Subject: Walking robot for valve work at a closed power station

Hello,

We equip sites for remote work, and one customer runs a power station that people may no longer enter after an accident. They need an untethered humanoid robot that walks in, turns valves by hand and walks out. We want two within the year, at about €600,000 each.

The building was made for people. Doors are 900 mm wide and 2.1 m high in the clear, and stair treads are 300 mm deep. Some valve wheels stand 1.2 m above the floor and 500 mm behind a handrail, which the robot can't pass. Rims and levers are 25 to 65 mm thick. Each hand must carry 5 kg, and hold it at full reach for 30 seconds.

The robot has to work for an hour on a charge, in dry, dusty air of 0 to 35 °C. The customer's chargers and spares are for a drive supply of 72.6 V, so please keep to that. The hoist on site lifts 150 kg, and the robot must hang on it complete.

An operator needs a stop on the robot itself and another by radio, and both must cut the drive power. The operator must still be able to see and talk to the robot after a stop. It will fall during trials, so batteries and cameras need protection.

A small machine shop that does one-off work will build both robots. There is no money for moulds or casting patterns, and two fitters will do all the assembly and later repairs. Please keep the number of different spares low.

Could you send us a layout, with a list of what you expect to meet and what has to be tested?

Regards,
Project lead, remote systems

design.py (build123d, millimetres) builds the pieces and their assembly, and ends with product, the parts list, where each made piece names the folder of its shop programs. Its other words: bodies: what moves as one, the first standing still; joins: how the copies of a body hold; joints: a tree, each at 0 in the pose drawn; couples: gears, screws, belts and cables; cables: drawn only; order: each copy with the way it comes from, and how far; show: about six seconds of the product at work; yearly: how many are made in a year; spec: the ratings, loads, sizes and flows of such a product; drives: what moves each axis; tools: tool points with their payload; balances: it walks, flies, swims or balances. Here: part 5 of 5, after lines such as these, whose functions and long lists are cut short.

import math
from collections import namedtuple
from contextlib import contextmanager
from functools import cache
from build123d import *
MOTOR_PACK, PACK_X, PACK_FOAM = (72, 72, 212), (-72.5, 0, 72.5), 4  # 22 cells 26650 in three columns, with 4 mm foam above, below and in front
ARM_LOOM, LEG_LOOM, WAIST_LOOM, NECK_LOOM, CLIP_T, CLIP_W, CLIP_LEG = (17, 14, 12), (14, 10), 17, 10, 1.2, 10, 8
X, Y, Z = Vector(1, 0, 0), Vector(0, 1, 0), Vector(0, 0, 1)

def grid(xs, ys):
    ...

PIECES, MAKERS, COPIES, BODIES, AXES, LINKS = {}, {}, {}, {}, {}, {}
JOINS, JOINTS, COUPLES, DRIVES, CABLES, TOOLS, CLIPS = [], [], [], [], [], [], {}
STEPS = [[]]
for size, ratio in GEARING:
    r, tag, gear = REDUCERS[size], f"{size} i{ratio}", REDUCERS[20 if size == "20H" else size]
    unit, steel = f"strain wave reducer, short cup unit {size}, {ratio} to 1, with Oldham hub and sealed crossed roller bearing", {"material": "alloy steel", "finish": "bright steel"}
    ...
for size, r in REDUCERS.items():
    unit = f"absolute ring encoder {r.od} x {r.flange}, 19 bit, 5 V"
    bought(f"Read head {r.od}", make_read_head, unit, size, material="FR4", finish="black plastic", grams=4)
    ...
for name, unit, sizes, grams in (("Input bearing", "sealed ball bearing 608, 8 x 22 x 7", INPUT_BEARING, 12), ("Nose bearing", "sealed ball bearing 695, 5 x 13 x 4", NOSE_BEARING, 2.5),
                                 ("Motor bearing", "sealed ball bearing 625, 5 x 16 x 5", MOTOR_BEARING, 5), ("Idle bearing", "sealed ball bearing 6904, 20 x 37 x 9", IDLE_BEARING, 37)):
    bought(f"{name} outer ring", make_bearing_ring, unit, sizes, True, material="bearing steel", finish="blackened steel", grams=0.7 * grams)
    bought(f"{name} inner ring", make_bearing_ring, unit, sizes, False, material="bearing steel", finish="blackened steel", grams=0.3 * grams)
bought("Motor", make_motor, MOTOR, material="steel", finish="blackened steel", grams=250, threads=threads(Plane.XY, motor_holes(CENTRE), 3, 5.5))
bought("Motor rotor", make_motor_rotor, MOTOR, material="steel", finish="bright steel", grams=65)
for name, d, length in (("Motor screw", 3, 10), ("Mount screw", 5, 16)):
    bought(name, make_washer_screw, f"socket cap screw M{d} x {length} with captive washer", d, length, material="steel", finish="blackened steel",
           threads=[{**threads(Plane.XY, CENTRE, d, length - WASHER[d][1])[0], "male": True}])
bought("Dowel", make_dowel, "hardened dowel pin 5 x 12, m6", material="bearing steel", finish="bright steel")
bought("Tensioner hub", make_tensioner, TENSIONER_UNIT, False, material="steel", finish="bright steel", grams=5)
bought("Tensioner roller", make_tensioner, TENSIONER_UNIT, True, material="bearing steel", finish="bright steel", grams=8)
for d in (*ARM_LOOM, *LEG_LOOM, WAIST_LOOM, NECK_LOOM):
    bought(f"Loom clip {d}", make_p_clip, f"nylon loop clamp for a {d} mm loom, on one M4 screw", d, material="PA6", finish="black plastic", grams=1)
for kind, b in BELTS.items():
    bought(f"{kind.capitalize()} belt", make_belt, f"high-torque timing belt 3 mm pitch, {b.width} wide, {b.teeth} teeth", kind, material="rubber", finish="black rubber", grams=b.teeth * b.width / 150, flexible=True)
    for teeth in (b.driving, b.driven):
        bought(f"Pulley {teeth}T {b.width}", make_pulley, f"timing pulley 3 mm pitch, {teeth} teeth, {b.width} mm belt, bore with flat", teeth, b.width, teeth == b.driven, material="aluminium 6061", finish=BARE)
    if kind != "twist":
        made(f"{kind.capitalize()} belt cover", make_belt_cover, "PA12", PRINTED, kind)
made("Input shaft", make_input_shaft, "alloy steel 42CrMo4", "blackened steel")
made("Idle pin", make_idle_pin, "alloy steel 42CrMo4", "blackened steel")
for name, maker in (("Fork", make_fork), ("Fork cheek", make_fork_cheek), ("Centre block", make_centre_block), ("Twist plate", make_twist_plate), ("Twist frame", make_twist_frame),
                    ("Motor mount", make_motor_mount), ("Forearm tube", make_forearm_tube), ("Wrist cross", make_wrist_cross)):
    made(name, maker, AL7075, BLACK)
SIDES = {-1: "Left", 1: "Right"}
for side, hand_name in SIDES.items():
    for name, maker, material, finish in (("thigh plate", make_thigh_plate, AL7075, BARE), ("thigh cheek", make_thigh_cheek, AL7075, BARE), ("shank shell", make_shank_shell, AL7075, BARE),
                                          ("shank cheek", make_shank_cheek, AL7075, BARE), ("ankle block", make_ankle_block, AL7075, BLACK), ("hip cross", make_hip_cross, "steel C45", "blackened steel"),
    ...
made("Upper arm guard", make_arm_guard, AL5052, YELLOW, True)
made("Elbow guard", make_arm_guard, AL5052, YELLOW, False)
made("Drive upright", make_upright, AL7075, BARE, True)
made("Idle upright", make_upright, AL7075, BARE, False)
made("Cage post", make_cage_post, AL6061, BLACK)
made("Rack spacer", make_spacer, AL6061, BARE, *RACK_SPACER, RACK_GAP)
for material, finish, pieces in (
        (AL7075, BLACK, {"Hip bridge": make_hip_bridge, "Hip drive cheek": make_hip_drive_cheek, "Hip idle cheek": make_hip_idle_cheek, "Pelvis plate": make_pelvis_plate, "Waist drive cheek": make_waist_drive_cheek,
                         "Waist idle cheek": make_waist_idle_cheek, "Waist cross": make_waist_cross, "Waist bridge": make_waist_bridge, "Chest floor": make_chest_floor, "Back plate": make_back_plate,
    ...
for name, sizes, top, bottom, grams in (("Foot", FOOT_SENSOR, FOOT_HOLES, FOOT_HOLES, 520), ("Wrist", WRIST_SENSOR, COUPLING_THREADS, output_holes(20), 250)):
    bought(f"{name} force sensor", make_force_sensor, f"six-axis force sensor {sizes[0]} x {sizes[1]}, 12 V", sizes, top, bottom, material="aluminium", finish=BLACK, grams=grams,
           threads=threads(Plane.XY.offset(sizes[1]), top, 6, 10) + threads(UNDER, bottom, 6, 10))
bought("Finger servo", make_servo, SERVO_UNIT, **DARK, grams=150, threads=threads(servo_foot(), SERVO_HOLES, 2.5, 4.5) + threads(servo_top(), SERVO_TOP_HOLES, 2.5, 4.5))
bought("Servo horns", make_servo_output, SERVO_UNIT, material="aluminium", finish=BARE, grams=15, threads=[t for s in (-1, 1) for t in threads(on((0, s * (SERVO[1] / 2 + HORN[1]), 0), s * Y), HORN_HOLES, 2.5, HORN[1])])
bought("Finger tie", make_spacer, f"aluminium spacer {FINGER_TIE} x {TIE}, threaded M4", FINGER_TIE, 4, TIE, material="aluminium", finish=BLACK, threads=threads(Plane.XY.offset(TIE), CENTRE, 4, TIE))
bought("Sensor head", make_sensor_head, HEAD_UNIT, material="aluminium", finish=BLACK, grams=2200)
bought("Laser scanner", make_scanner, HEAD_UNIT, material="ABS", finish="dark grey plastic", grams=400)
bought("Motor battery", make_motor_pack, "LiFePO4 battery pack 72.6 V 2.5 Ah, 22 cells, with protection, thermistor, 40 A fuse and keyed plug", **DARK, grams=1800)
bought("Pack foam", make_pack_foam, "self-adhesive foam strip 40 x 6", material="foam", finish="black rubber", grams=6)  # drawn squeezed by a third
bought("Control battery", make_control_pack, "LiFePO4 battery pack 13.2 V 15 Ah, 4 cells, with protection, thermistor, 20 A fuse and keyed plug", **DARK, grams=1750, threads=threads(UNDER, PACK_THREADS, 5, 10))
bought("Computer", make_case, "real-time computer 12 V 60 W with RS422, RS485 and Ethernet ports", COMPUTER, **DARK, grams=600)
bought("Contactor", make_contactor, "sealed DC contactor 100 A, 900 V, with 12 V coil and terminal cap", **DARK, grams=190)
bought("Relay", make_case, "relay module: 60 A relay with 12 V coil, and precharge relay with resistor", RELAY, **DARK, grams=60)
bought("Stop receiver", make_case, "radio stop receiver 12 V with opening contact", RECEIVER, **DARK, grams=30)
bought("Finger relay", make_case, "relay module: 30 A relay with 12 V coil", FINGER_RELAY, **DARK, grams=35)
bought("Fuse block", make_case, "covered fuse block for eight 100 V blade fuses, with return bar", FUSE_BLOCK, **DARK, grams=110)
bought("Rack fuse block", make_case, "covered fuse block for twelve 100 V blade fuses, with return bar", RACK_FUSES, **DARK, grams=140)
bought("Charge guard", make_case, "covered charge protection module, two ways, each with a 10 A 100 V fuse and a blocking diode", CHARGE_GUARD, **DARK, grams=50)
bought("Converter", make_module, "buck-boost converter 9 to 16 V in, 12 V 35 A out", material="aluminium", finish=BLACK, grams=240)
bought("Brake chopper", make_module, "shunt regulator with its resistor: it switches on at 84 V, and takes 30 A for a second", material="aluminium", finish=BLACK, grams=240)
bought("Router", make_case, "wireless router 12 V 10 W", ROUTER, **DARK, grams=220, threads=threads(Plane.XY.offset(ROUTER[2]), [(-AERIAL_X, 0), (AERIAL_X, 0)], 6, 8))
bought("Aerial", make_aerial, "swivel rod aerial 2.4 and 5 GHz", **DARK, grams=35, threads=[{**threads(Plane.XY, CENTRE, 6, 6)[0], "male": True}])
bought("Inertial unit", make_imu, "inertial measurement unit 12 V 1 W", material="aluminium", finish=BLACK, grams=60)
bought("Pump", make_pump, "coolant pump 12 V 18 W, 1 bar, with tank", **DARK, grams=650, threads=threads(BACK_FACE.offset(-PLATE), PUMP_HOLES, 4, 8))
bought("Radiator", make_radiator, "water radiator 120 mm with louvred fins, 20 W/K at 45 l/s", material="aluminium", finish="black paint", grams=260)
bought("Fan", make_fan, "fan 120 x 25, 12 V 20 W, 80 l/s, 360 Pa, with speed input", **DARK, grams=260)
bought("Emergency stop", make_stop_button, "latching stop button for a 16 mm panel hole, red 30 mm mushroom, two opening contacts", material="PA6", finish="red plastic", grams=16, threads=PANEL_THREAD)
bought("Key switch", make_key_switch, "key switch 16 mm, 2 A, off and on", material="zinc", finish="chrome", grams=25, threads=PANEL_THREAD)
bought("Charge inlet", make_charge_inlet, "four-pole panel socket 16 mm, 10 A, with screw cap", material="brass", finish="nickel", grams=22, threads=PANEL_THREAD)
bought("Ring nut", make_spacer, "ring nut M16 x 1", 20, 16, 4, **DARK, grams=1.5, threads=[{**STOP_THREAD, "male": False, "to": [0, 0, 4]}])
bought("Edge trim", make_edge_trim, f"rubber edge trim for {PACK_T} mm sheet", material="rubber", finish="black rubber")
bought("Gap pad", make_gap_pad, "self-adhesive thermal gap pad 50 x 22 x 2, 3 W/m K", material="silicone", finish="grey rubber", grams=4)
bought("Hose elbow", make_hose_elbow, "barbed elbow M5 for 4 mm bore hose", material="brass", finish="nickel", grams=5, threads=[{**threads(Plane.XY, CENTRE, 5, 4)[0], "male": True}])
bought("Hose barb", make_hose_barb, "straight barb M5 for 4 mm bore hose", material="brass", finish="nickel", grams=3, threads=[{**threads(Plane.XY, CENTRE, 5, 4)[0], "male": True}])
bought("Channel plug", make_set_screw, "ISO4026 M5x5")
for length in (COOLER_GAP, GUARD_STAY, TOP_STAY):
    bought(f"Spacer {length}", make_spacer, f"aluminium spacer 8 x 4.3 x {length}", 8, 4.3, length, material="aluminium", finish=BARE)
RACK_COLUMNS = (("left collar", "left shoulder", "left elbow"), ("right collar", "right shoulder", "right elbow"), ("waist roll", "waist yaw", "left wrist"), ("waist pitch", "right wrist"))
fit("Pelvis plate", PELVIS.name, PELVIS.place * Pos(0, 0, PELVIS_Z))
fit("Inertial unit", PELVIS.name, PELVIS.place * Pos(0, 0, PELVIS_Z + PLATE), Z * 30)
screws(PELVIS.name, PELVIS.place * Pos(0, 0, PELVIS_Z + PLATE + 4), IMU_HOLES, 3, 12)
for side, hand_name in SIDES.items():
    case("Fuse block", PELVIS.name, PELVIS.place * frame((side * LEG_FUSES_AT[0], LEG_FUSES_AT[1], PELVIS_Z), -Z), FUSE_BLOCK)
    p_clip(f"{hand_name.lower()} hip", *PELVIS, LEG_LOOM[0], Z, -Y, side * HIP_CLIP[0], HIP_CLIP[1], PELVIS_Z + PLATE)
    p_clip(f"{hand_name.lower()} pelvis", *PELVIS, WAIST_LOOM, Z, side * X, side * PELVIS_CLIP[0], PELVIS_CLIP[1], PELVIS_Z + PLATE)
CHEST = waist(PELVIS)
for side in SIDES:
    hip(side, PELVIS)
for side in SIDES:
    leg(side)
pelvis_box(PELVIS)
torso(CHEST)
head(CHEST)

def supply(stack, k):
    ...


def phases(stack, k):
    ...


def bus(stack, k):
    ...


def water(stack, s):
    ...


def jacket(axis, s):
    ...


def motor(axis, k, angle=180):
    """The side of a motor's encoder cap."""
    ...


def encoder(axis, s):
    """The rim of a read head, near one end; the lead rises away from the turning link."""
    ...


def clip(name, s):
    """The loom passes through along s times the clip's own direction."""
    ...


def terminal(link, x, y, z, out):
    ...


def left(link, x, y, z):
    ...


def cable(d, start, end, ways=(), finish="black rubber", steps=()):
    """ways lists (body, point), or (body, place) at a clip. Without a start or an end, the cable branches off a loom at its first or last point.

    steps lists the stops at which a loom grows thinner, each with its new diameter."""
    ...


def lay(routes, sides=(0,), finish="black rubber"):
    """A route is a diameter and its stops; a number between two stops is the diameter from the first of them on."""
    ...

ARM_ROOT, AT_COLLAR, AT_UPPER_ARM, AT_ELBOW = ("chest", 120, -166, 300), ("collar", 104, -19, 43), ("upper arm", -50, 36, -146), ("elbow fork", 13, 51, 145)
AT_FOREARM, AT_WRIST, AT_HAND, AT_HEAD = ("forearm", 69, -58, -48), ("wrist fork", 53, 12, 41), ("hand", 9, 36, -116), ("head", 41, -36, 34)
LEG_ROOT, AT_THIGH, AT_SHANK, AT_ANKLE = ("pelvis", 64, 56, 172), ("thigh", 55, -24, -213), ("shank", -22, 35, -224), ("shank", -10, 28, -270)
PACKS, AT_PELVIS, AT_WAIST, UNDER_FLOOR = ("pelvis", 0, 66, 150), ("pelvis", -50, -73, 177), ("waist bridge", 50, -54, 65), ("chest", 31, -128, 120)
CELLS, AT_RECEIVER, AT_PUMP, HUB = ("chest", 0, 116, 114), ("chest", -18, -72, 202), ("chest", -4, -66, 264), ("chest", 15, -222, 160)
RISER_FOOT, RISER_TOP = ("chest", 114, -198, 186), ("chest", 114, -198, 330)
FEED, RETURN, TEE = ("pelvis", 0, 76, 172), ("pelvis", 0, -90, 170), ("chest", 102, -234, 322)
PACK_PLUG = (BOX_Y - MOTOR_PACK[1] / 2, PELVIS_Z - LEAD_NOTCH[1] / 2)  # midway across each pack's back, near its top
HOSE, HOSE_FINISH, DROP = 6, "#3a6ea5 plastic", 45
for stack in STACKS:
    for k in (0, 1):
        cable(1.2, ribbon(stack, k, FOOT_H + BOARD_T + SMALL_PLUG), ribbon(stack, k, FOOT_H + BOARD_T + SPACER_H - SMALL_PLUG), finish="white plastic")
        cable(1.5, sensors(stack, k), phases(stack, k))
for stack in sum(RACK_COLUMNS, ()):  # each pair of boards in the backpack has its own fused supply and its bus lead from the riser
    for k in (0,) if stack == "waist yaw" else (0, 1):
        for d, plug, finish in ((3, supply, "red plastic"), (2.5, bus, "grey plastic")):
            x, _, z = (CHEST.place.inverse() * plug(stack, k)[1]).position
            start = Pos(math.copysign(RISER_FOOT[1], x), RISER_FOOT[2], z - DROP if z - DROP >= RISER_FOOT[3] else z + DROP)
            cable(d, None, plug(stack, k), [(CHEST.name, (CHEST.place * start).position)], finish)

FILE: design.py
for column in (*RACK_COLUMNS, ("left hip pitch", "left knee"), ("right hip pitch", "right knee")):
    for a, b in zip(column, column[1:]):
        s = min((-1, 1), key=lambda s: (water(a, s)[1].position - water(b, -s)[1].position).length)
        cable(HOSE, water(a, s), water(b, -s), finish=HOSE_FINISH)

LIMB_CABLES = [
    # Arms: loom, drivers, motors, encoders, hand
    (ARM_LOOM[0], ARM_ROOT, ("chest", 131, -147, 302), (clip, "back", (-1, 1)), ("chest", 130, -88, 318), AT_COLLAR, ("collar", 159, 5, 65), ("collar", 212, -27, 77), ("shoulder", 66, -110, 29), ("shoulder", 31, -139, -3),
     ("shoulder", -20, -123, -22), ("shoulder", -49, -69, -24), ("shoulder", -37, -12, -47), (clip, "upper arm", (-1, 1)),
     AT_UPPER_ARM, ARM_LOOM[1], ("upper arm", -93, 115, -161), ("upper arm", -53, 164, -105), ("upper arm", 11, 110, -97), AT_ELBOW, (clip, "elbow fork", (1, -1)),
     ("elbow fork", 34, 27, 39), ("elbow fork", 73, 32, -5), AT_FOREARM, ARM_LOOM[2], ("forearm", 33, -72, -88), ("forearm", -36, -46, -107), ("forearm", -59, 19, -119), ("forearm", -9, 69, -118), ("forearm", 48, 38, -103),
     ("forearm", 45, -22, -123), (clip, "wrist fork", (1, -1)), AT_WRIST, ("wrist", 106, -5, 4), ("wrist", 119, 5, -41), ("hand", 91, 36, -33), ("hand", 30, 37, -50), (clip, "hand", 1), AT_HAND),
    (5, (phases, "collar", 0), ("chest", 125, -139, 235), ("chest", 129, -125, 252), ("chest", 107, -72, 295), (motor, "collar yaw", 0, (150, 210))),
    (5, (phases, "collar", 1), ("chest", 122, -171, 262), ARM_ROOT),
    (5, (phases, "shoulder", 0), ("chest", 112, -154, 283), ARM_ROOT),
    (5, (phases, "shoulder", 1), ARM_ROOT),
    (5, (phases, "elbow", 0), ("chest", 116, -155, 327), ARM_ROOT),
    (5, (phases, "elbow", 1), ("chest", 116, -174, 327), ARM_ROOT),
    (5, RISER_TOP, ARM_ROOT),
    (5, AT_COLLAR, ("collar", 31, 20, 39), (motor, "shoulder pitch", 0, (240, 120))),
    (5, AT_UPPER_ARM, ("upper arm", -49, 10, -74), (motor, "shoulder roll", 0, (210, 150))),
    (5, AT_UPPER_ARM, ("upper arm", -18, 30, -70), (motor, "upper arm twist", 0, (150, 210))),
    (5, AT_ELBOW, ("elbow fork", 14, 57, 79), (motor, "elbow", 0, (210, 150))),
    (5, AT_FOREARM, ("forearm", 62, -72, -10), (motor, "forearm twist", 0, (120, 240))),
    (5, AT_WRIST, (motor, "wrist roll", 0, (210, 150))),
    (5, AT_HAND, ("hand", 0, 58, -59), (motor, "wrist pitch", 0, 150)),
    (2.5, (motor, "collar yaw", 0, 180), ("chest", 68, -60, 276), (encoder, "collar yaw", -1)),
    (2.5, (motor, "shoulder pitch", 0, 240), ("collar", 42, 27, 8), ("collar", 58, 48, 28), ("collar", 82, 50, 31), (encoder, "shoulder pitch", -1)),
    (2.5, (motor, "shoulder roll", 0, 180), ("upper arm", 0, 32, -59), (encoder, "shoulder roll", -1)),
    (2.5, (motor, "upper arm twist", 0, 210), ("upper arm", 27, 16, -122), ("upper arm", 39, 36, -153), (encoder, "upper arm twist", (-1, 1))),
    (2.5, (motor, "elbow", 0, 180), ("elbow fork", -32, -9, 59), (encoder, "elbow", -1)),
    (2.5, (motor, "forearm twist", 0, 240), ("forearm", -8, -27, -44), ("forearm", -31, -48, -60), ("forearm", -32, -47, -83), (encoder, "forearm twist", -1)),
    (2.5, (motor, "wrist roll", 0, 180), ("wrist fork", -7, 32, 59), (encoder, "wrist roll", -1)),
    (2.5, (motor, "wrist pitch", 0, 180), ("hand", 0, -49, -59), (encoder, "wrist pitch", -1)),
    (3, AT_HAND, ("hand", 45, 27, -128), (terminal, "hand", 30, 0, -140, X)),
    (3, AT_HAND, ("hand", 6, 31, -158), (terminal, "hand", 25, 0, -172, -X)),
    (3, AT_HAND, ("hand", -5, 34, -160), (terminal, "hand", -25, 0, -172, X)),
    # Legs: loom, drivers, motors, encoders, foot
    (LEG_LOOM[0], LEG_ROOT, (clip, "hip", (1, -1)), ("pelvis", 164, 84, 166), ("pelvis", 199, 96, 134), ("pelvis", 208, 82, 90), ("hip yoke", 90, 45, 64), ("hip yoke", 53, -12, 72), (clip, "hip yoke", (-1, 1)),
     ("hip yoke", 41, -107, 106), ("hip yoke", 34, -169, 94), ("hip yoke", 23, -191, 43), ("hip yoke", 14, -163, -3), ("thigh", 17, -58, -87), ("thigh", 47, -7, -97), (clip, "thigh", (1, -1)),
     AT_THIGH, LEG_LOOM[1], ("thigh", 61, -56, -277), ("thigh", 50, -10, -327), ("shank", -24, 49, -41), ("shank", -34, 7, -101), (clip, "shank", (-1, 1)), AT_SHANK, AT_ANKLE),
    *((4.5, (terminal, "pelvis", x, 28, z, Y), ("pelvis", x + 2, 52, z + 22), LEG_ROOT) for x, z in grid((16, 21, 26, 31), (136, 143))),
    (4.5, LEG_ROOT, ("pelvis", 67, 100, 170), ("pelvis", 65, 122, 204), ("pelvis", 90, 133, 215), ("pelvis", 106, 148, 195), (supply, "hip", 0)),
    (4.5, LEG_ROOT, ("pelvis", 81, 118, 165), ("pelvis", 89, 129, 167), ("pelvis", 106, 147, 188), (supply, "hip", 1)),
    (2.5, LEG_ROOT, ("pelvis", 79, 90, 170), ("pelvis", 100, 132, 167), (bus, "hip", 0)),
    (2.5, LEG_ROOT, ("pelvis", 87, 110, 188), (bus, "hip", 1)),
    (4.5, AT_THIGH, ("thigh", 53, -44, -235), ("thigh", 60, -67, -226), ("thigh", 62, -64, -198), (supply, "hip pitch", 0)),
    (4.5, AT_THIGH, ("thigh", 31, 3, -224), ("thigh", 47, 27, -207), ("thigh", 64, 3, -187), (supply, "hip pitch", 1)),
    (4.5, AT_THIGH, ("thigh", 62, -51, -222), (supply, "knee", 0)),
    (4.5, AT_THIGH, ("thigh", 31, 2, -239), ("thigh", 46, 1, -268), ("thigh", 64, -29, -262), (supply, "knee", 1)),
    (2.5, AT_THIGH, (bus, "hip pitch", 0)),
    (2.5, AT_THIGH, (bus, "hip pitch", 1)),
    (2.5, AT_THIGH, ("thigh", 62, -65, -228), (bus, "knee", 0)),
    (2.5, AT_THIGH, (bus, "knee", 1)),
    (3, AT_SHANK, ("shank", -35, 21, -221), ("shank", -36, 5, -226), ("shank", -18, -18, -238), (supply, "ankle", 0)),
    (3, AT_SHANK, ("shank", -34, 2, -222), ("shank", -31, -15, -257), ("shank", 4, -8, -255), (supply, "ankle", 1)),
    (2.5, AT_SHANK, ("shank", -23, 15, -221), (bus, "ankle", 0)),
    (2.5, AT_SHANK, (bus, "ankle", 1)),
    (5, (phases, "hip", 0), ("pelvis", 106, 154, 187), ("pelvis", 97, 131, 202), ("pelvis", 107, 91, 197), ("pelvis", 121, 62, 214), (motor, "hip yaw", 0, (120, 240))),
    (5, (phases, "hip", 1), ("pelvis", 105, 144, 172), ("pelvis", 67, 113, 158), ("hip yoke", -49, 76, 80), (motor, "hip roll", 0, (150, 210))),
    (6, (phases, "hip pitch", 0), ("thigh", 61, -29, -176), ("thigh", 59, -2, -173), ("thigh", 34, 13, -161), ("thigh", 27, 16, -156), ("thigh", 22, 18, -150), ("thigh", 19, 21, -143), (motor, "hip pitch", (1, 0), (315, 45))),
    (6, (phases, "hip pitch", 1), ("thigh", 61, -26, -175), ("thigh", 59, -38, -152), ("thigh", 37, -37, -134), ("thigh", 28, -33, -129), ("thigh", 21, -25, -127), (motor, "hip pitch", (0, 1), (270, 90))),
    (6, (phases, "knee", 0), ("thigh", 57, -62, -238), ("thigh", 63, -44, -245), ("thigh", 52, -31, -255), ("thigh", 26, -30, -267), (motor, "knee", (0, 1), 0)),
    (6, (phases, "knee", 1), ("thigh", 62, -61, -248), ("thigh", 55, -89, -257), ("thigh", 29, -90, -274), (motor, "knee", (1, 0), 0)),
    (5, (phases, "ankle", 0), (motor, "ankle pitch", 0, 0)),
    (5, (phases, "ankle", 1), ("shank", 35, 1, -259), ("shank", 28, 63, -287), ("shank", 4, 17, -326), (motor, "ankle roll", 0, 0)),
    (2.5, (motor, "hip roll", 0, 150), ("hip yoke", -3, 80, 63), (encoder, "hip roll", -1)),
    (2.5, (motor, "hip pitch", 0, 150), ("thigh", 3, 14, -95), (encoder, "hip pitch", -1)),
    (2.5, (motor, "knee", 0, 150), ("thigh", -1, -24, -329), ("thigh", -35, -27, -322), (encoder, "knee", -1)),
    (2.5, (motor, "ankle roll", 0, 210), ("ankle", -12, -1, -16), ("ankle", -14, 4, 23), ("ankle", 23, 46, 26), ("ankle", 22, 73, 12), (encoder, "ankle roll", -1)),
    (2.5, (motor, "ankle pitch", 0, 180), ("shank", 35, -1, -323), (encoder, "ankle pitch", -1)),
    (3, AT_ANKLE, ("shank", -22, 30, -309), ("shank", -44, 46, -343), ("ankle", -75, 43, 14), ("ankle", -80, 32, -56), ("foot", -83, -6, -46), (terminal, "foot", -40, 0, -72, -X)),
    # Packs, and the backpack's risers
    (7, (terminal, "pelvis", PACK_X[2], *PACK_PLUG, -Y), ("pelvis", 55, 106, 137), ("pelvis", 22, 84, 140), PACKS),
    (3.5, (terminal, "chest", 113, 68, 140, -Z), ("chest", 90, 75, 116), CELLS),
    (3.5, (terminal, "chest", 63, 68, 140, -Z), ("chest", 50, 78, 118), CELLS),
    (14, RISER_FOOT, RISER_TOP),
]
OTHER_CABLES = [
    # Motor rail: packs, waist loom, contactor, fuse blocks, chopper
    (7, (terminal, "pelvis", PACK_X[1], *PACK_PLUG, -Y), PACKS),
    (WAIST_LOOM, PACKS, ("pelvis", 33, 52, 166), ("pelvis", 53, 30, 172), (clip, "right pelvis", 1), ("waist cross", 68, -64, -36), ("waist cross", 71, -80, 20), AT_WAIST, ("waist bridge", 31, -67, 104), (clip, "right floor", 1),
     UNDER_FLOOR),
    (10, UNDER_FLOOR, ("chest", 56, -110, 113), ("chest", 69, -82, 112), ("chest", 66, -26, 116), ("chest", 59, 15, 110), ("chest", 39, 58, 99), ("chest", 23, 87, 114), ("chest", 15, 95, 151), ("chest", 13, 93, 172),
     ("chest", 11, 83, 186), (terminal, "chest", 9, 66, 191, Y)),
    (10, (terminal, "chest", -9, 66, 191, Y), ("chest", -17, 93, 172), ("chest", -22, 87, 116), ("chest", -58, 55, 100), ("chest", -82, -21, 118), ("chest", -65, -96, 117), left(*UNDER_FLOOR)),
    (8, left(*UNDER_FLOOR), ("chest", 22, -129, 105), ("chest", 78, -121, 109), (terminal, "chest", 100, -150, 114, Y)),
    (8, left(*UNDER_FLOOR), ("chest", -76, -119, 112), (terminal, "chest", -100, -150, 112, Y)),
    (WAIST_LOOM, left(*UNDER_FLOOR), (clip, "left floor", 1), ("chest", -28, -74, 110), ("chest", -17, -58, 84), ("waist bridge", -13, -61, 53), ("waist bridge", 3, -102, -5), ("waist cross", -18, -109, -32), AT_PELVIS,
     (clip, "left pelvis", 1), left(*LEG_ROOT)),
    (8, left(*LEG_ROOT), ("pelvis", -34, 63, 164), ("pelvis", -13, 53, 147), (terminal, "pelvis", -9, 28, 139, Y)),
    (8, left(*LEG_ROOT), ("pelvis", -24, 65, 166), ("pelvis", 2, 52, 146), (terminal, "pelvis", 9, 28, 139, Y)),
    (13, (terminal, "chest", 82, -222, 122.5, -X), ("chest", 43, -222, 132), HUB),
    (13, (terminal, "chest", -82, -166, 122.5, X), ("chest", -27, -160, 123), ("chest", 8, -185, 126), HUB),
    (14, HUB, ("chest", 41, -249, 164), ("chest", 69, -254, 169), ("chest", 93, -240, 176), RISER_FOOT),
    (14, HUB, ("chest", -3, -253, 165), ("chest", -28, -265, 169), ("chest", -83, -260, 174), ("chest", -107, -239, 179), left(*RISER_FOOT)),
    (4.5, RISER_TOP, ("chest", 109, -235, 338), (terminal, "chest", 92, -246, 340, X)),
    (3, (terminal, "chest", -8, 40, 172, -Y), (terminal, "chest", -21, 10, 193, -Z)),
    (4, (terminal, "chest", 9, 56, 198, Z), (terminal, "chest", 8, 25, 218, Y)),
    # Control rail: packs, relay, converter, fuse block; panel and computer
    (3.5, (terminal, "chest", 20, 127, 140, -Z), CELLS),
    (7, CELLS, ("chest", 3, 95, 136), ("chest", 8, 85, 196), (terminal, "chest", 18, 25, 214, Y)),
    (7, (terminal, "chest", 18, -25, 208, -Y), ("chest", 24, -62, 188), ("chest", 29, -76, 126), ("chest", 24, -129, 123), ("chest", 16, -162, 136), HUB),
    (7, RISER_TOP, ("chest", 108, -214, 346), (terminal, "chest", 92, -220, 352, X)),
    (7, (terminal, "chest", 92, -211, 317, X), ("chest", 104, -208, 320), RISER_TOP),
    (7, HUB, ("chest", 36, -177, 131), ("chest", 51, -129, 122), ("chest", 75, -95, 112), (terminal, "chest", 102, -80, 114, -X)),
    (8, (terminal, "chest", 102, -60, 114, -X), ("chest", 69, -75, 104), ("chest", 50, -115, 104), ("chest", 34, -149, 125), ("chest", 22, -182, 138), HUB),
    (4, HUB, ("chest", 20, -190, 157), (terminal, "chest", -5, -170, 156, X)),
    (6, (terminal, "chest", -5, -190, 160, X), ("chest", 7, -194, 160), ("chest", 14, -205, 160), HUB),
    (6, HUB, ("chest", 9, -164, 131), left(*UNDER_FLOOR)),
    (7, HUB, ("chest", 50, -212, 158), (terminal, "chest", 87, -200, 150, -X)),
    (6, left(*LEG_ROOT), ("pelvis", 0, 60, 178), LEG_ROOT),
    (3, AT_RECEIVER, (terminal, "chest", -18, -25, 200, -Y)),
    (3, (terminal, "chest", 20, 131, 280, -Y), ("chest", 4, 8, 254), ("chest", -6, -38, 240), (terminal, "chest", -21, -25, 208, -Y)),
    (3, (terminal, "chest", -24, 131, 280, -Y), ("chest", 1, -11, 246), ("chest", 10, -41, 235), (terminal, "chest", 24, -25, 216, -Y)),
    (5, (terminal, "chest", -14, 143, 253, -Y), (terminal, "chest", -14, 95, 247, Y)),
    (5, (terminal, "chest", -2.5, 80, 238.5, -Z), (terminal, "chest", 9, 61, 198, Z)),
    (5, (terminal, "chest", 2.5, 80, 238.5, -Z), ("chest", 10, 64, 216), (terminal, "chest", 22, 25, 204, Y)),
    (3, AT_PELVIS, ("pelvis", -38, -44, 172), (terminal, "pelvis", 0, -19, 172, -Y)),
    (4, RISER_TOP, ("chest", 87, -184, 378), (terminal, "chest", 30, -200, 391, Y)),
    (3, AT_PUMP, ("chest", -8, -69, 276), (terminal, "chest", -10, -78, 280, Y)),
    (3, left(*UNDER_FLOOR), ("chest", -25, -124, 95), (terminal, "chest", -20, -142, 76, Y)),
    # Wrists and waist
    (5, (phases, "left wrist", 0), ("chest", -112, -210, 329), left(*ARM_ROOT)),
    (5, (phases, "left wrist", 1), ("chest", -114, -235, 337), left(*ARM_ROOT)),
    (5, (phases, "right wrist", 0), ("chest", 111, -210, 284), ARM_ROOT),
    (5, (phases, "right wrist", 1), ("chest", 113, -235, 277), ARM_ROOT),
    (5, (phases, "waist roll", 0), ("chest", -113, -208, 204), ("chest", -119, -153, 188), ("chest", -122, -142, 174), ("chest", -127, -139, 125), ("chest", -72, -133, 118), left(*UNDER_FLOOR)),
    (5, (phases, "waist roll", 1), ("chest", -109, -243, 209), ("chest", -110, -228, 196), ("chest", -90, -211, 178), ("chest", -39, -193, 176), ("chest", -2, -180, 171), ("chest", 2, -154, 131), left(*UNDER_FLOOR)),
    (5, (phases, "waist pitch", 0), ("chest", 118, -181, 184), ("chest", 93, -147, 164), ("chest", 75, -142, 128), UNDER_FLOOR),
    (5, (phases, "waist pitch", 1), ("chest", 119, -222, 196), ("chest", 79, -162, 165), ("chest", 72, -141, 124), UNDER_FLOOR),
    (5, (phases, "waist yaw", 0), ("chest", -122, -172, 262), ("chest", -131, -130, 256), ("chest", -91, -65, 265), ("chest", -48, -67, 266), (motor, "waist yaw", 0, 60)),
    (5, left(*LEG_ROOT), ("pelvis", 0, 61, 181), ("pelvis", 53, 62, 205), (motor, "waist roll", 0, 120)),

    (5, left(*LEG_ROOT), ("pelvis", -15, 44, 186), ("pelvis", 41, 39, 191), (motor, "waist roll", 1, 120)),
    (5, AT_WAIST, ("waist bridge", -2, -67, 23), (motor, "waist pitch", 0, 120)),
    (5, AT_WAIST, (motor, "waist pitch", 1, 120)),
    (2.5, (motor, "waist roll", 0, 150), ("pelvis", 70, 34, 250), ("pelvis", 71, 59, 261), (encoder, "waist roll", -1)),
    (2.5, (motor, "waist pitch", 0, 150), ("waist bridge", -35, -70, -7), ("waist bridge", -59, -71, -18), (encoder, "waist pitch", -1)),
    (2.5, (motor, "waist yaw", 0, 270), ("chest", 24, -66, 190), ("chest", 29, -71, 151), (encoder, "waist yaw", 1)),
    # Head: loom, drivers, sensor head, neck motors
    (NECK_LOOM, HUB, ("chest", 25, -156, 134), ("chest", -10, -99, 106), ("chest", -30, -71, 133), AT_RECEIVER, AT_PUMP, ("chest", 2, -72, 291), (clip, "back plate", 1), ("chest", 47, -94, 408),
     ("neck", 41, -95, -46), ("neck", 54, -97, -11), ("head", 47, -100, 6), (clip, "head", -1), AT_HEAD),
    (3, AT_HEAD, ("head", 17, -16, 44), ("head", 19, -17, 72), ("head", 56, -35, 86), (supply, "neck", 0)),
    (3, AT_HEAD, ("head", 30, -16, 43), ("head", 32, -16, 64), ("head", 55, -33, 75), ("head", 56, -44, 87), (supply, "neck", 1)),
    (2.5, AT_HEAD, ("head", 33, -15, 42), ("head", 40, -18, 62), ("head", 58, -42, 62), (bus, "neck", 0)),
    (2.5, AT_HEAD, ("head", 36, -15, 45), ("head", 45, -21, 64), (bus, "neck", 1)),
    (4, AT_HEAD, ("head", 36, -3, 29), (terminal, "head", 20, 44, 50, -Z)),
    (5, (phases, "neck", 0), ("head", 53, -54, 64), ("head", 58, -44, 62), ("head", 55, -33, 59), ("head", 31, -10, 47), ("head", 45, 12, 21), ("head", 48, 19, -19), ("chest", 56, 29, 404), ("chest", 60, 22, 371),
     ("chest", 34, -23, 347), (motor, "neck yaw", 0, 120)),
    (5, (phases, "neck", 1), ("head", 51, -64, 92), ("head", 57, -58, 88), ("head", 58, -50, 83), ("head", 52, -33, 70), ("head", 36, -11, 48), ("head", 28, 32, 26), (motor, "neck pitch", 0, 210)),
    (2.5, (motor, "neck yaw", 0, 210), ("chest", -36, -61, 366), ("chest", -16, -87, 375), ("chest", -7, -72, 427), (encoder, "neck yaw", -1)),
    (2.5, (motor, "neck pitch", 0, 180), ("head", -29, 56, 14), (encoder, "neck pitch", -1)),
    # Leads whose way differs from left to right
    (2.5, (motor, "left hip yaw", 0, 240), ("pelvis", -141, -25, 203), ("pelvis", -154, -58, 161), (encoder, "left hip yaw", 1)),
    (2.5, (motor, "right hip yaw", 0, 240), ("pelvis", 141, 25, 203), ("pelvis", 154, 57, 161), (encoder, "right hip yaw", 1)),
]
# Coolant: pump, the drivers in backpack and head, the drivers and knee and hip motors of each leg, radiator, pump
LIMB_HOSES = [
    (HOSE, FEED, ("pelvis", 68, 92, 171), (water, "hip", (1, -1))),
    (HOSE, (water, "hip", (-1, 1)), ("pelvis", 89, 200, 194), ("pelvis", 78, 205, 200), ("pelvis", 30, 202, 217), ("pelvis", 29, 202, 171), ("pelvis", 86, 201, 171), ("pelvis", 104, 169, 169), ("pelvis", 99, 128, 171),
     ("pelvis", 130, 100, 173), ("pelvis", 176, 106, 152), ("pelvis", 196, 106, 98), ("hip yoke", 88, 56, 54), ("hip yoke", 62, -35, 55), ("hip yoke", 56, -77, 4), ("thigh", 48, -32, -122), (water, "hip pitch", (1, -1))),
    (HOSE, (water, "knee", (-1, 1)), ("thigh", 49, -89, -287), ("thigh", 59, -85, -309), ("thigh", 63, -61, -317), ("thigh", 50, -41, -305), (jacket, "knee", 1)),
    (HOSE, (jacket, "knee", -1), ("thigh", 62, -6, -315), ("shank", 42, 34, -37), ("shank", -3, 41, -90), ("shank", 42, 8, -129), ("shank", 48, 4, -164), ("shank", 56, -5, -203), (water, "ankle", (1, -1))),
    (HOSE, (water, "ankle", (-1, 1)), ("shank", -36, 70, -161), ("shank", -37, 62, -43), ("thigh", 46, 34, -318), ("thigh", 36, 57, -244), ("thigh", 59, 32, -173), (jacket, "hip pitch", 1)),
    (HOSE, (jacket, "hip pitch", -1), ("thigh", 53, -4, -83), ("hip yoke", 28, -91, -7), ("hip yoke", 24, -118, 35), ("hip yoke", 5, -150, 85), ("pelvis", 72, -160, 130), ("pelvis", 30, -135, 162), RETURN),
    (HOSE, (terminal, "chest", 19, -101, 298, Z), ("chest", 25, -105, 343), ("chest", 39, -113, 383), ("chest", 83, -151, 387), (water, "elbow", (-1, 1))),
]
OTHER_HOSES = [
    (HOSE, (water, "left collar", 1), ("chest", -98, -172, 176), ("chest", -99, -193, 174), ("chest", -99, -205, 174), ("chest", -98, -221, 174), ("chest", -98, -231, 180), (water, "waist roll", 1)),
    (HOSE, (water, "right collar", -1), ("chest", 97, -174, 173), ("chest", 97, -199, 170), ("chest", 97, -225, 173), (water, "waist pitch", -1)),
    (HOSE, (water, "left wrist", -1), ("chest", -97, -218, 385), ("chest", -95, -158, 389), ("chest", -81, -117, 431), ("neck", -73, -50, -22), ("head", -38, -42, 8), ("head", -1, -13, 34), (water, "neck", 1)),
    (HOSE, (water, "neck", -1), ("head", 23, -110, 98), ("head", -14, -111, 96), ("head", -12, -99, 62), ("head", 39, -100, 58), ("head", 52, -50, 64), ("head", 37, -14, 49), ("head", 48, -11, 8), ("neck", 44, -39, -27),
     ("chest", 61, -39, 450), ("chest", 75, -93, 431), ("chest", 84, -137, 403), ("chest", 96, -162, 385), ("chest", 98, -218, 350), TEE),
    (HOSE, (water, "right wrist", 1), TEE),
    (HOSE, TEE, ("chest", 110, -198, 285), ("chest", 112, -162, 242), ("chest", 115, -147, 198), ("chest", 110, -144, 136), ("chest", 96, -118, 112), ("chest", 88, -95, 98), ("waist bridge", 74, -63, 80), ("waist cross", 35, -30, 64),
     ("waist cross", 35, -9, 7), ("waist cross", 29, 33, -38), FEED),
    (HOSE, RETURN, ("pelvis", -8, -67, 188), ("pelvis", -18, -15, 210), ("waist bridge", -3, -31, -7), ("waist bridge", -9, -69, 17), ("waist bridge", -72, -89, 45), ("waist bridge", -114, -190, 36), ("chest", -16, -112, 36),
     (terminal, "chest", 40, -134, 95, Y)),
    (HOSE, (terminal, "chest", -40, -134, 95, Y), ("chest", -31, -78, 124), ("chest", -24, -58, 190), ("chest", -20, -44, 228), (terminal, "chest", -18, -70, 250, Y)),
]
lay(LIMB_CABLES, SIDES)
lay(OTHER_CABLES)
lay(LIMB_HOSES, SIDES, HOSE_FINISH)
lay(OTHER_HOSES, finish=HOSE_FINISH)


@cache
def shape(piece):
    maker, sizes = MAKERS[piece]
    return maker(*sizes)


def copies(piece):
    return [place * shape(piece) for place in COPIES[piece]]


if __name__ == "__main__":
    assembly = Compound(children=[
        *copies("Pelvis plate"),  # Pelvis plate
        *copies("Inertial unit"),  # Inertial unit
        *copies("Fuse block"),  # Fuse block
        *copies("Loom clip 14"),  # Loom clip 14
        *copies("Loom clip 17"),  # Loom clip 17
        *copies("Waist drive cheek"),  # Waist drive cheek
        *copies("Input bearing outer ring"),  # Input bearing outer ring
        *copies("Input bearing inner ring"),  # Input bearing inner ring
        *copies("Input shaft"),  # Input shaft
        *copies("Pulley 72T 9"),  # Pulley 72T 9
        *copies("O-ring 110"),  # O-ring 110
        *copies("Spline foil 110"),  # Spline foil 110
        *copies("Circular spline 32 i160"),  # Circular spline 32 i160
        *copies("Crossed roller outer ring 32 i160"),  # Crossed roller outer ring 32 i160
        *copies("Wave generator 32 i160"),  # Wave generator 32 i160
        *copies("Flexspline 32 i160"),  # Flexspline 32 i160
        *copies("Crossed roller inner ring 32 i160"),  # Crossed roller inner ring 32 i160
        *copies("Nose bearing outer ring"),  # Nose bearing outer ring
        *copies("Nose bearing inner ring"),  # Nose bearing inner ring
        *copies("Encoder ring 110"),  # Encoder ring 110
        *copies("Read head 110"),  # Read head 110
        *copies("Output foil 110"),  # Output foil 110
        *copies("Dowel"),  # Dowel
        *copies("Waist cross"),  # Waist cross
        *copies("Idle pin"),  # Idle pin
        *copies("Waist idle cheek"),  # Waist idle cheek
        *copies("Idle bearing outer ring"),  # Idle bearing outer ring
        *copies("Idle bearing inner ring"),  # Idle bearing inner ring
        *copies("Motor"),  # Motor
        *copies("Motor rotor"),  # Motor rotor
        *copies("Motor bearing outer ring"),  # Motor bearing outer ring
        *copies("Motor bearing inner ring"),  # Motor bearing inner ring
        *copies("Pulley 20T 9"),  # Pulley 20T 9
        *copies("Waist belt"),  # Waist belt
        *copies("Tensioner hub"),  # Tensioner hub
        *copies("Tensioner roller"),  # Tensioner roller
        *copies("Waist belt cover"),  # Waist belt cover
        *copies("Chest floor"),  # Chest floor
        *copies("Pulley 45T 6"),  # Pulley 45T 6
        *copies("Twist belt"),  # Twist belt
        *copies("Motor mount"),  # Motor mount
        *copies("Pulley 15T 6"),  # Pulley 15T 6
        *copies("Motor screw"),  # Motor screw
        *copies("Mount screw"),  # Mount screw
        *copies("Waist bridge"),  # Waist bridge
        *copies("Circular spline 20H i160"),  # Circular spline 20H i160
        *copies("Crossed roller outer ring 20H i160"),  # Crossed roller outer ring 20H i160
        *copies("Wave generator 20H i160"),  # Wave generator 20H i160
        *copies("Flexspline 20H i160"),  # Flexspline 20H i160
        *copies("Crossed roller inner ring 20H i160"),  # Crossed roller inner ring 20H i160
        *copies("Hip bridge"),  # Hip bridge
        *copies("Hip drive cheek"),  # Hip drive cheek
        *copies("O-ring 85"),  # O-ring 85
        *copies("Spline foil 85"),  # Spline foil 85
        *copies("Circular spline 25 i160"),  # Circular spline 25 i160
        *copies("Crossed roller outer ring 25 i160"),  # Crossed roller outer ring 25 i160
        *copies("Wave generator 25 i160"),  # Wave generator 25 i160
        *copies("Flexspline 25 i160"),  # Flexspline 25 i160
        *copies("Crossed roller inner ring 25 i160"),  # Crossed roller inner ring 25 i160
        *copies("Encoder ring 85"),  # Encoder ring 85
        *copies("Read head 85"),  # Read head 85
        *copies("Output foil 85"),  # Output foil 85
        *copies("Roll belt"),  # Roll belt
        *copies("Roll belt cover"),  # Roll belt cover
        *copies("Left hip cross"),  # Left hip cross
        *copies("Hip idle cheek"),  # Hip idle cheek
        *copies("Left thigh plate"),  # Left thigh plate
        *copies("Circular spline 32 i100"),  # Circular spline 32 i100
        *copies("Crossed roller outer ring 32 i100"),  # Crossed roller outer ring 32 i100
        *copies("Wave generator 32 i100"),  # Wave generator 32 i100
        *copies("Flexspline 32 i100"),  # Flexspline 32 i100
        *copies("Crossed roller inner ring 32 i100"),  # Crossed roller inner ring 32 i100
        *copies("Water jacket"),  # Water jacket
        *copies("Jacket baffle"),  # Jacket baffle
        *copies("Jacket lid"),  # Jacket lid
        *copies("Hose barb"),  # Hose barb
        *copies("Hip belt"),  # Hip belt
        *copies("Hip belt cover"),  # Hip belt cover
        *copies("Knee belt"),  # Knee belt
        *copies("Knee belt cover"),  # Knee belt cover
        *copies("Thigh front"),  # Thigh front
        *copies("Stack foot"),  # Stack foot
        *copies("Control board"),  # Control board
        *copies("Spacer frame"),  # Spacer frame
        *copies("Power board"),  # Power board
        *copies("Cold plate"),  # Cold plate
        *copies("Gap pad"),  # Gap pad
        *copies("Channel plug"),  # Channel plug
        *copies("Hose elbow"),  # Hose elbow
        *copies("Thigh post"),  # Thigh post
        *copies("Knee guard"),  # Knee guard
        *copies("Left shank shell"),  # Left shank shell
        *copies("O-ring 70"),  # O-ring 70
        *copies("Spline foil 70"),  # Spline foil 70
        *copies("Circular spline 20 i160"),  # Circular spline 20 i160
        *copies("Crossed roller outer ring 20 i160"),  # Crossed roller outer ring 20 i160
        *copies("Wave generator 20 i160"),  # Wave generator 20 i160
        *copies("Flexspline 20 i160"),  # Flexspline 20 i160
        *copies("Crossed roller inner ring 20 i160"),  # Crossed roller inner ring 20 i160
        *copies("Encoder ring 70"),  # Encoder ring 70
        *copies("Read head 70"),  # Read head 70
        *copies("Output foil 70"),  # Output foil 70
        *copies("Hinge belt"),  # Hinge belt
        *copies("Hinge belt cover"),  # Hinge belt cover
        *copies("Left ankle block"),  # Left ankle block
        *copies("Left shank cheek"),  # Left shank cheek
        *copies("Loom clip 10"),  # Loom clip 10
        *copies("Shank hatch"),  # Shank hatch
        *copies("Shin guard"),  # Shin guard
        *copies("Twist frame"),  # Twist frame
        *copies("Twist plate"),  # Twist plate
        *copies("Foot force sensor"),  # Foot force sensor
        *copies("Foot plate"),  # Foot plate
        *copies("Sole"),  # Sole
        *copies("Foot bar"),  # Foot bar
        *copies("Drive upright"),  # Drive upright
        *copies("Idle upright"),  # Idle upright
        *copies("Left thigh cheek"),  # Left thigh cheek
        *copies("Right hip cross"),  # Right hip cross
        *copies("Right thigh plate"),  # Right thigh plate
        *copies("Right shank shell"),  # Right shank shell
        *copies("Right ankle block"),  # Right ankle block
        *copies("Right shank cheek"),  # Right shank cheek
        *copies("Right thigh cheek"),  # Right thigh cheek
        *copies("Pack foam"),  # Pack foam
        *copies("Battery box floor"),  # Battery box floor
        *copies("Battery box"),  # Battery box
        *copies("Motor battery"),  # Motor battery
        *copies("Pelvis hood"),  # Pelvis hood
        *copies("Back plate"),  # Back plate
        *copies("Chest rib"),  # Chest rib
        *copies("Stop receiver"),  # Stop receiver
        *copies("Relay"),  # Relay
        *copies("Contactor"),  # Contactor
        *copies("Chest lid"),  # Chest lid
        *copies("Pump"),  # Pump
        *copies("Control battery"),  # Control battery
        *copies("Computer"),  # Computer
        *copies("Finger relay"),  # Finger relay
        *copies("Rack fuse block"),  # Rack fuse block
        *copies("Charge guard"),  # Charge guard
        *copies("Radiator"),  # Radiator
        *copies("Fan"),  # Fan
        *copies("Front plate"),  # Front plate
        *copies("Cage bar"),  # Cage bar
        *copies("Cage post"),  # Cage post
        *copies("Emergency stop"),  # Emergency stop
        *copies("Ring nut"),  # Ring nut
        *copies("Key switch"),  # Key switch
        *copies("Charge inlet"),  # Charge inlet
        *copies("Left chest cover"),  # Left chest cover
        *copies("Right chest cover"),  # Right chest cover
        *copies("Fork"),  # Fork
        *copies("Left collar plate"),  # Left collar plate
        *copies("Right collar plate"),  # Right collar plate
        *copies("Centre block"),  # Centre block
        *copies("Fork cheek"),  # Fork cheek
        *copies("Shoulder cap"),  # Shoulder cap
        *copies("Left upper arm plate"),  # Left upper arm plate
        *copies("Upper arm guard"),  # Upper arm guard
        *copies("Spacer 15"),  # Spacer 15
        *copies("Left elbow plate"),  # Left elbow plate
        *copies("Elbow guard"),  # Elbow guard
        *copies("Forearm tube"),  # Forearm tube
        *copies("Wrist cross"),  # Wrist cross
        *copies("Wrist force sensor"),  # Wrist force sensor
        *copies("Palm"),  # Palm
        *copies("Finger servo"),  # Finger servo
        *copies("Servo horns"),  # Servo horns
        *copies("Finger"),  # Finger
        *copies("Finger pad"),  # Finger pad
        *copies("Finger tie"),  # Finger tie
        *copies("Palm block"),  # Palm block
        *copies("Palm pad"),  # Palm pad
        *copies("Loom clip 12"),  # Loom clip 12
        *copies("Right upper arm plate"),  # Right upper arm plate
        *copies("Right elbow plate"),  # Right elbow plate
        *copies("Rack spacer"),  # Rack spacer
        *copies("Rack plate"),  # Rack plate
        *copies("Converter"),  # Converter
        *copies("Brake chopper"),  # Brake chopper
        *copies("Spacer 24"),  # Spacer 24
        *copies("Top plate"),  # Top plate
        *copies("Handle"),  # Handle
        *copies("Router"),  # Router
        *copies("Top hood"),  # Top hood
        *copies("Aerial"),  # Aerial
        *copies("Backpack"),  # Backpack
        *copies("Edge trim"),  # Edge trim
        *copies("Backpack skirt"),  # Backpack skirt
        *copies("Head deck"),  # Head deck
        *copies("Sensor head"),  # Sensor head
        *copies("Laser scanner"),  # Laser scanner
        *copies("Skull"),  # Skull
        *copies("Head hoop"),  # Head hoop
        *copies("Cap screw M2.5x6"),  # Cap screw M2.5x6
        *copies("Cap screw M2.5x8"),  # Cap screw M2.5x8
        *copies("Cap screw M2.5x10"),  # Cap screw M2.5x10
        *copies("Cap screw M2.5x12"),  # Cap screw M2.5x12
        *copies("Button screw M3x6"),  # Button screw M3x6
        *copies("Button screw M3x8"),  # Button screw M3x8
        *copies("Cap screw M3x10"),  # Cap screw M3x10
        *copies("Cap screw M3x12"),  # Cap screw M3x12
        *copies("Cap screw M3x60"),  # Cap screw M3x60
        *copies("Button screw M4x8"),  # Button screw M4x8
        *copies("Button screw M4x10"),  # Button screw M4x10
        *copies("Cap screw M4x10"),  # Cap screw M4x10
        *copies("Button screw M4x12"),  # Button screw M4x12
        *copies("Cap screw M4x12"),  # Cap screw M4x12
        *copies("Cap screw M4x14"),  # Cap screw M4x14
        *copies("Button screw M4x16"),  # Button screw M4x16
        *copies("Button screw M4x20"),  # Button screw M4x20
        *copies("Cap screw M4x20"),  # Cap screw M4x20
        *copies("Button screw M4x25"),  # Button screw M4x25
        *copies("Cap screw M4x25"),  # Cap screw M4x25
        *copies("Cap screw M4x35"),  # Cap screw M4x35
        *copies("Cap screw M4x40"),  # Cap screw M4x40
        *copies("Cap screw M4x75"),  # Cap screw M4x75
        *copies("Cap screw M5x12"),  # Cap screw M5x12
        *copies("Cap screw M5x14"),  # Cap screw M5x14
        *copies("Cap screw M5x16"),  # Cap screw M5x16
        *copies("Cap screw M5x18"),  # Cap screw M5x18
        *copies("Cap screw M5x30"),  # Cap screw M5x30
        *copies("Cap screw M5x80"),  # Cap screw M5x80
        *copies("Cap screw M6x14"),  # Cap screw M6x14
        *copies("Cap screw M6x16"),  # Cap screw M6x16
        *copies("Cap screw M6x18"),  # Cap screw M6x18
        *copies("Cap screw M6x20"),  # Cap screw M6x20
        *copies("Cap screw M6x22"),  # Cap screw M6x22
        *copies("Cap screw M6x30"),  # Cap screw M6x30
        *copies("Cap screw M6x35"),  # Cap screw M6x35
        *copies("Cap screw M6x55"),  # Cap screw M6x55
        *copies("Cap screw M8x20"),  # Cap screw M8x20
        *copies("Cap screw M8x25"),  # Cap screw M8x25
    ])

def stride(side, swing, lift):
    """A leg swung toward +y and drawn up, with its sole level."""
    name = SIDES[side].lower()
    return {f"{name} hip pitch": swing - lift, f"{name} knee": 2 * lift, f"{name} ankle pitch": -swing - lift}


REACH = {"left collar yaw": -20, "left shoulder pitch": 85, "left shoulder roll": 8, "left upper arm twist": -20, "left elbow": -60, "left wrist pitch": 35, "left fingers": 25, "left thumb": 25,
         "right collar yaw": 14, "right shoulder pitch": 55, "right shoulder roll": -6, "right upper arm twist": -26, "right elbow": -30, "right wrist roll": 30, "right wrist pitch": 20, "right fingers": 25, "right thumb": 25}

product = {
    "name": "Disaster response humanoid",
    "yearly": 2,
    "pieces": {name: PIECES[name] for name in COPIES},
    "bodies": BODIES,
    "joins": JOINS,  # "glue" is retaining compound on bearings, pulleys and cage posts, and flexible epoxy on the jackets. Screws get medium thread locker, and hose elbows and plugs thread sealant, which aren't listed
    "joints": JOINTS,
    "couples": COUPLES,
    "drives": DRIVES,
    "tools": TOOLS,
    "balances": True,
    # Motor rail: three 72.6 V packs in parallel, each fused at 40 A and on a keyed plug, through the waist loom and the 100 A contactor, which a relay and resistor precharge,
    #   to four fuse blocks. Every power board in use has a fuse and a lead of its own: each leg's eight on a block under the pelvis; the backpack's 21, the neck's two and the brake chopper
    #   on two blocks of twelve beside the radiator. Hip, knee and chopper have 30 A and 4.5 mm leads, the others 15 A and 3 mm leads. The brake chopper holds the rail under 84 V when the axes brake.
    #   An air-cooled motor takes 6 A in its phases and 3 A from the rail, a water-cooled one 19 A. At peak torque the phases take 21 to 48 A (plug 60 A, current sense 82 A),
    #   and at half speed a board then draws at most 21 A from the rail on a 30 A fuse, 14 A on a 15 A one. The motors' hybrid cables are FEP, 5 and 6 thick.
    # Control rail: five 13.2 V 15 Ah packs, each fused at 20 A, to the 60 A relay that the key switch closes, the converter (12 V, 35 A) and the fuse block under the chest. That feeds the computer (5 A),
    #   the 40 control boards (0.1 A each), pump (1.5 A), fan (1.7 A), router (0.8 A), sensor head (1.7 A), stop loop (0.8 A), inertial unit, force sensors and finger servos (4.4 A each at stall).
    # The charge inlet goes to the charge guard, which has a 10 A fuse and a blocking diode for each set of packs: the inlet's contacts are dead, and no pack can feed a fault in it.
    #   Two short leads under the chest lid join the guard to the packs' side of contactor and relay.
    # The computer talks to the control boards on four RS422 rings. Each motor has one power board and one control board; its cable carries the phases,
    #   the Hall and winding sensors, its own encoder and the joint's ring encoder (5 V).
    #   Backpack stacks: collar (collar yaw, shoulder pitch), shoulder (roll, upper arm twist), elbow (elbow, forearm twist) and wrist (roll, pitch), through the arm's loom;
    #   waist roll and waist pitch (two motors each), waist yaw (one spare). Pelvis: hip yaw and roll. Thigh: hip pitch, knee (two motors each). Shank: ankle. Head: neck.
    # One lead in each arm's loom takes 12 V and RS485 to the wrist's force sensor and the finger servos, one in each leg's loom to the foot's sensor. The inertial unit hangs on the waist loom.
    # The neck loom takes both rails, the bus and Ethernet to the head's drivers and the sensor head, and 12 V to the pump and the stop receiver; the stop loop's lead to the finger relay comes back in it. No axis has a brake.
    # The stop loop: that 12 V feeds the radio stop receiver, and runs on through its contact and the stop button's to the coils of contactor and finger relay, side by side, and back.
    #   Either contact cuts the motor rail, and the 12 V of both hands' servos and force sensors.
    # A loom is drawn as one cable, and its branches start on it; the plugs at the leads' ends, the hoses' tees and the ties that bind hoses to looms aren't drawn
    "cables": CABLES,
    "order": STEPS[0],
    "show": [
        {"move": {**stride(-1, 12, 6), "left hip yaw": 8, "left hip roll": 3, "left ankle roll": -3, "waist roll": 3}, "seconds": 0.8},
        {"move": {**stride(-1, 10, -4), **stride(1, -6, 8), "left hip yaw": 0, "right hip yaw": -6, "right hip roll": -5, "right ankle roll": 5, "waist roll": -3}, "seconds": 0.8},
        {"move": {**REACH, **stride(1, 0, 0), "right hip yaw": 0, "waist roll": 0, "waist pitch": 6, "waist yaw": 8, "neck yaw": -22, "neck pitch": 10, "scanner": 180}, "seconds": 1.4},
        {"move": {"left fingers": -10, "left thumb": -10, "right fingers": -10, "right thumb": -10}, "seconds": 0.4},
        {"move": {"left forearm twist": -200, "left wrist roll": 10, "right forearm twist": 90, "scanner": 540}, "seconds": 1.8},
        {"move": {"left fingers": 25, "left thumb": 25, "left shoulder pitch": 60, "left elbow": -25, "waist pitch": 0, "scanner": 720}, "seconds": 0.8},
    ],
    "spec": {"grams": 127000, "volts": 72.6},
}
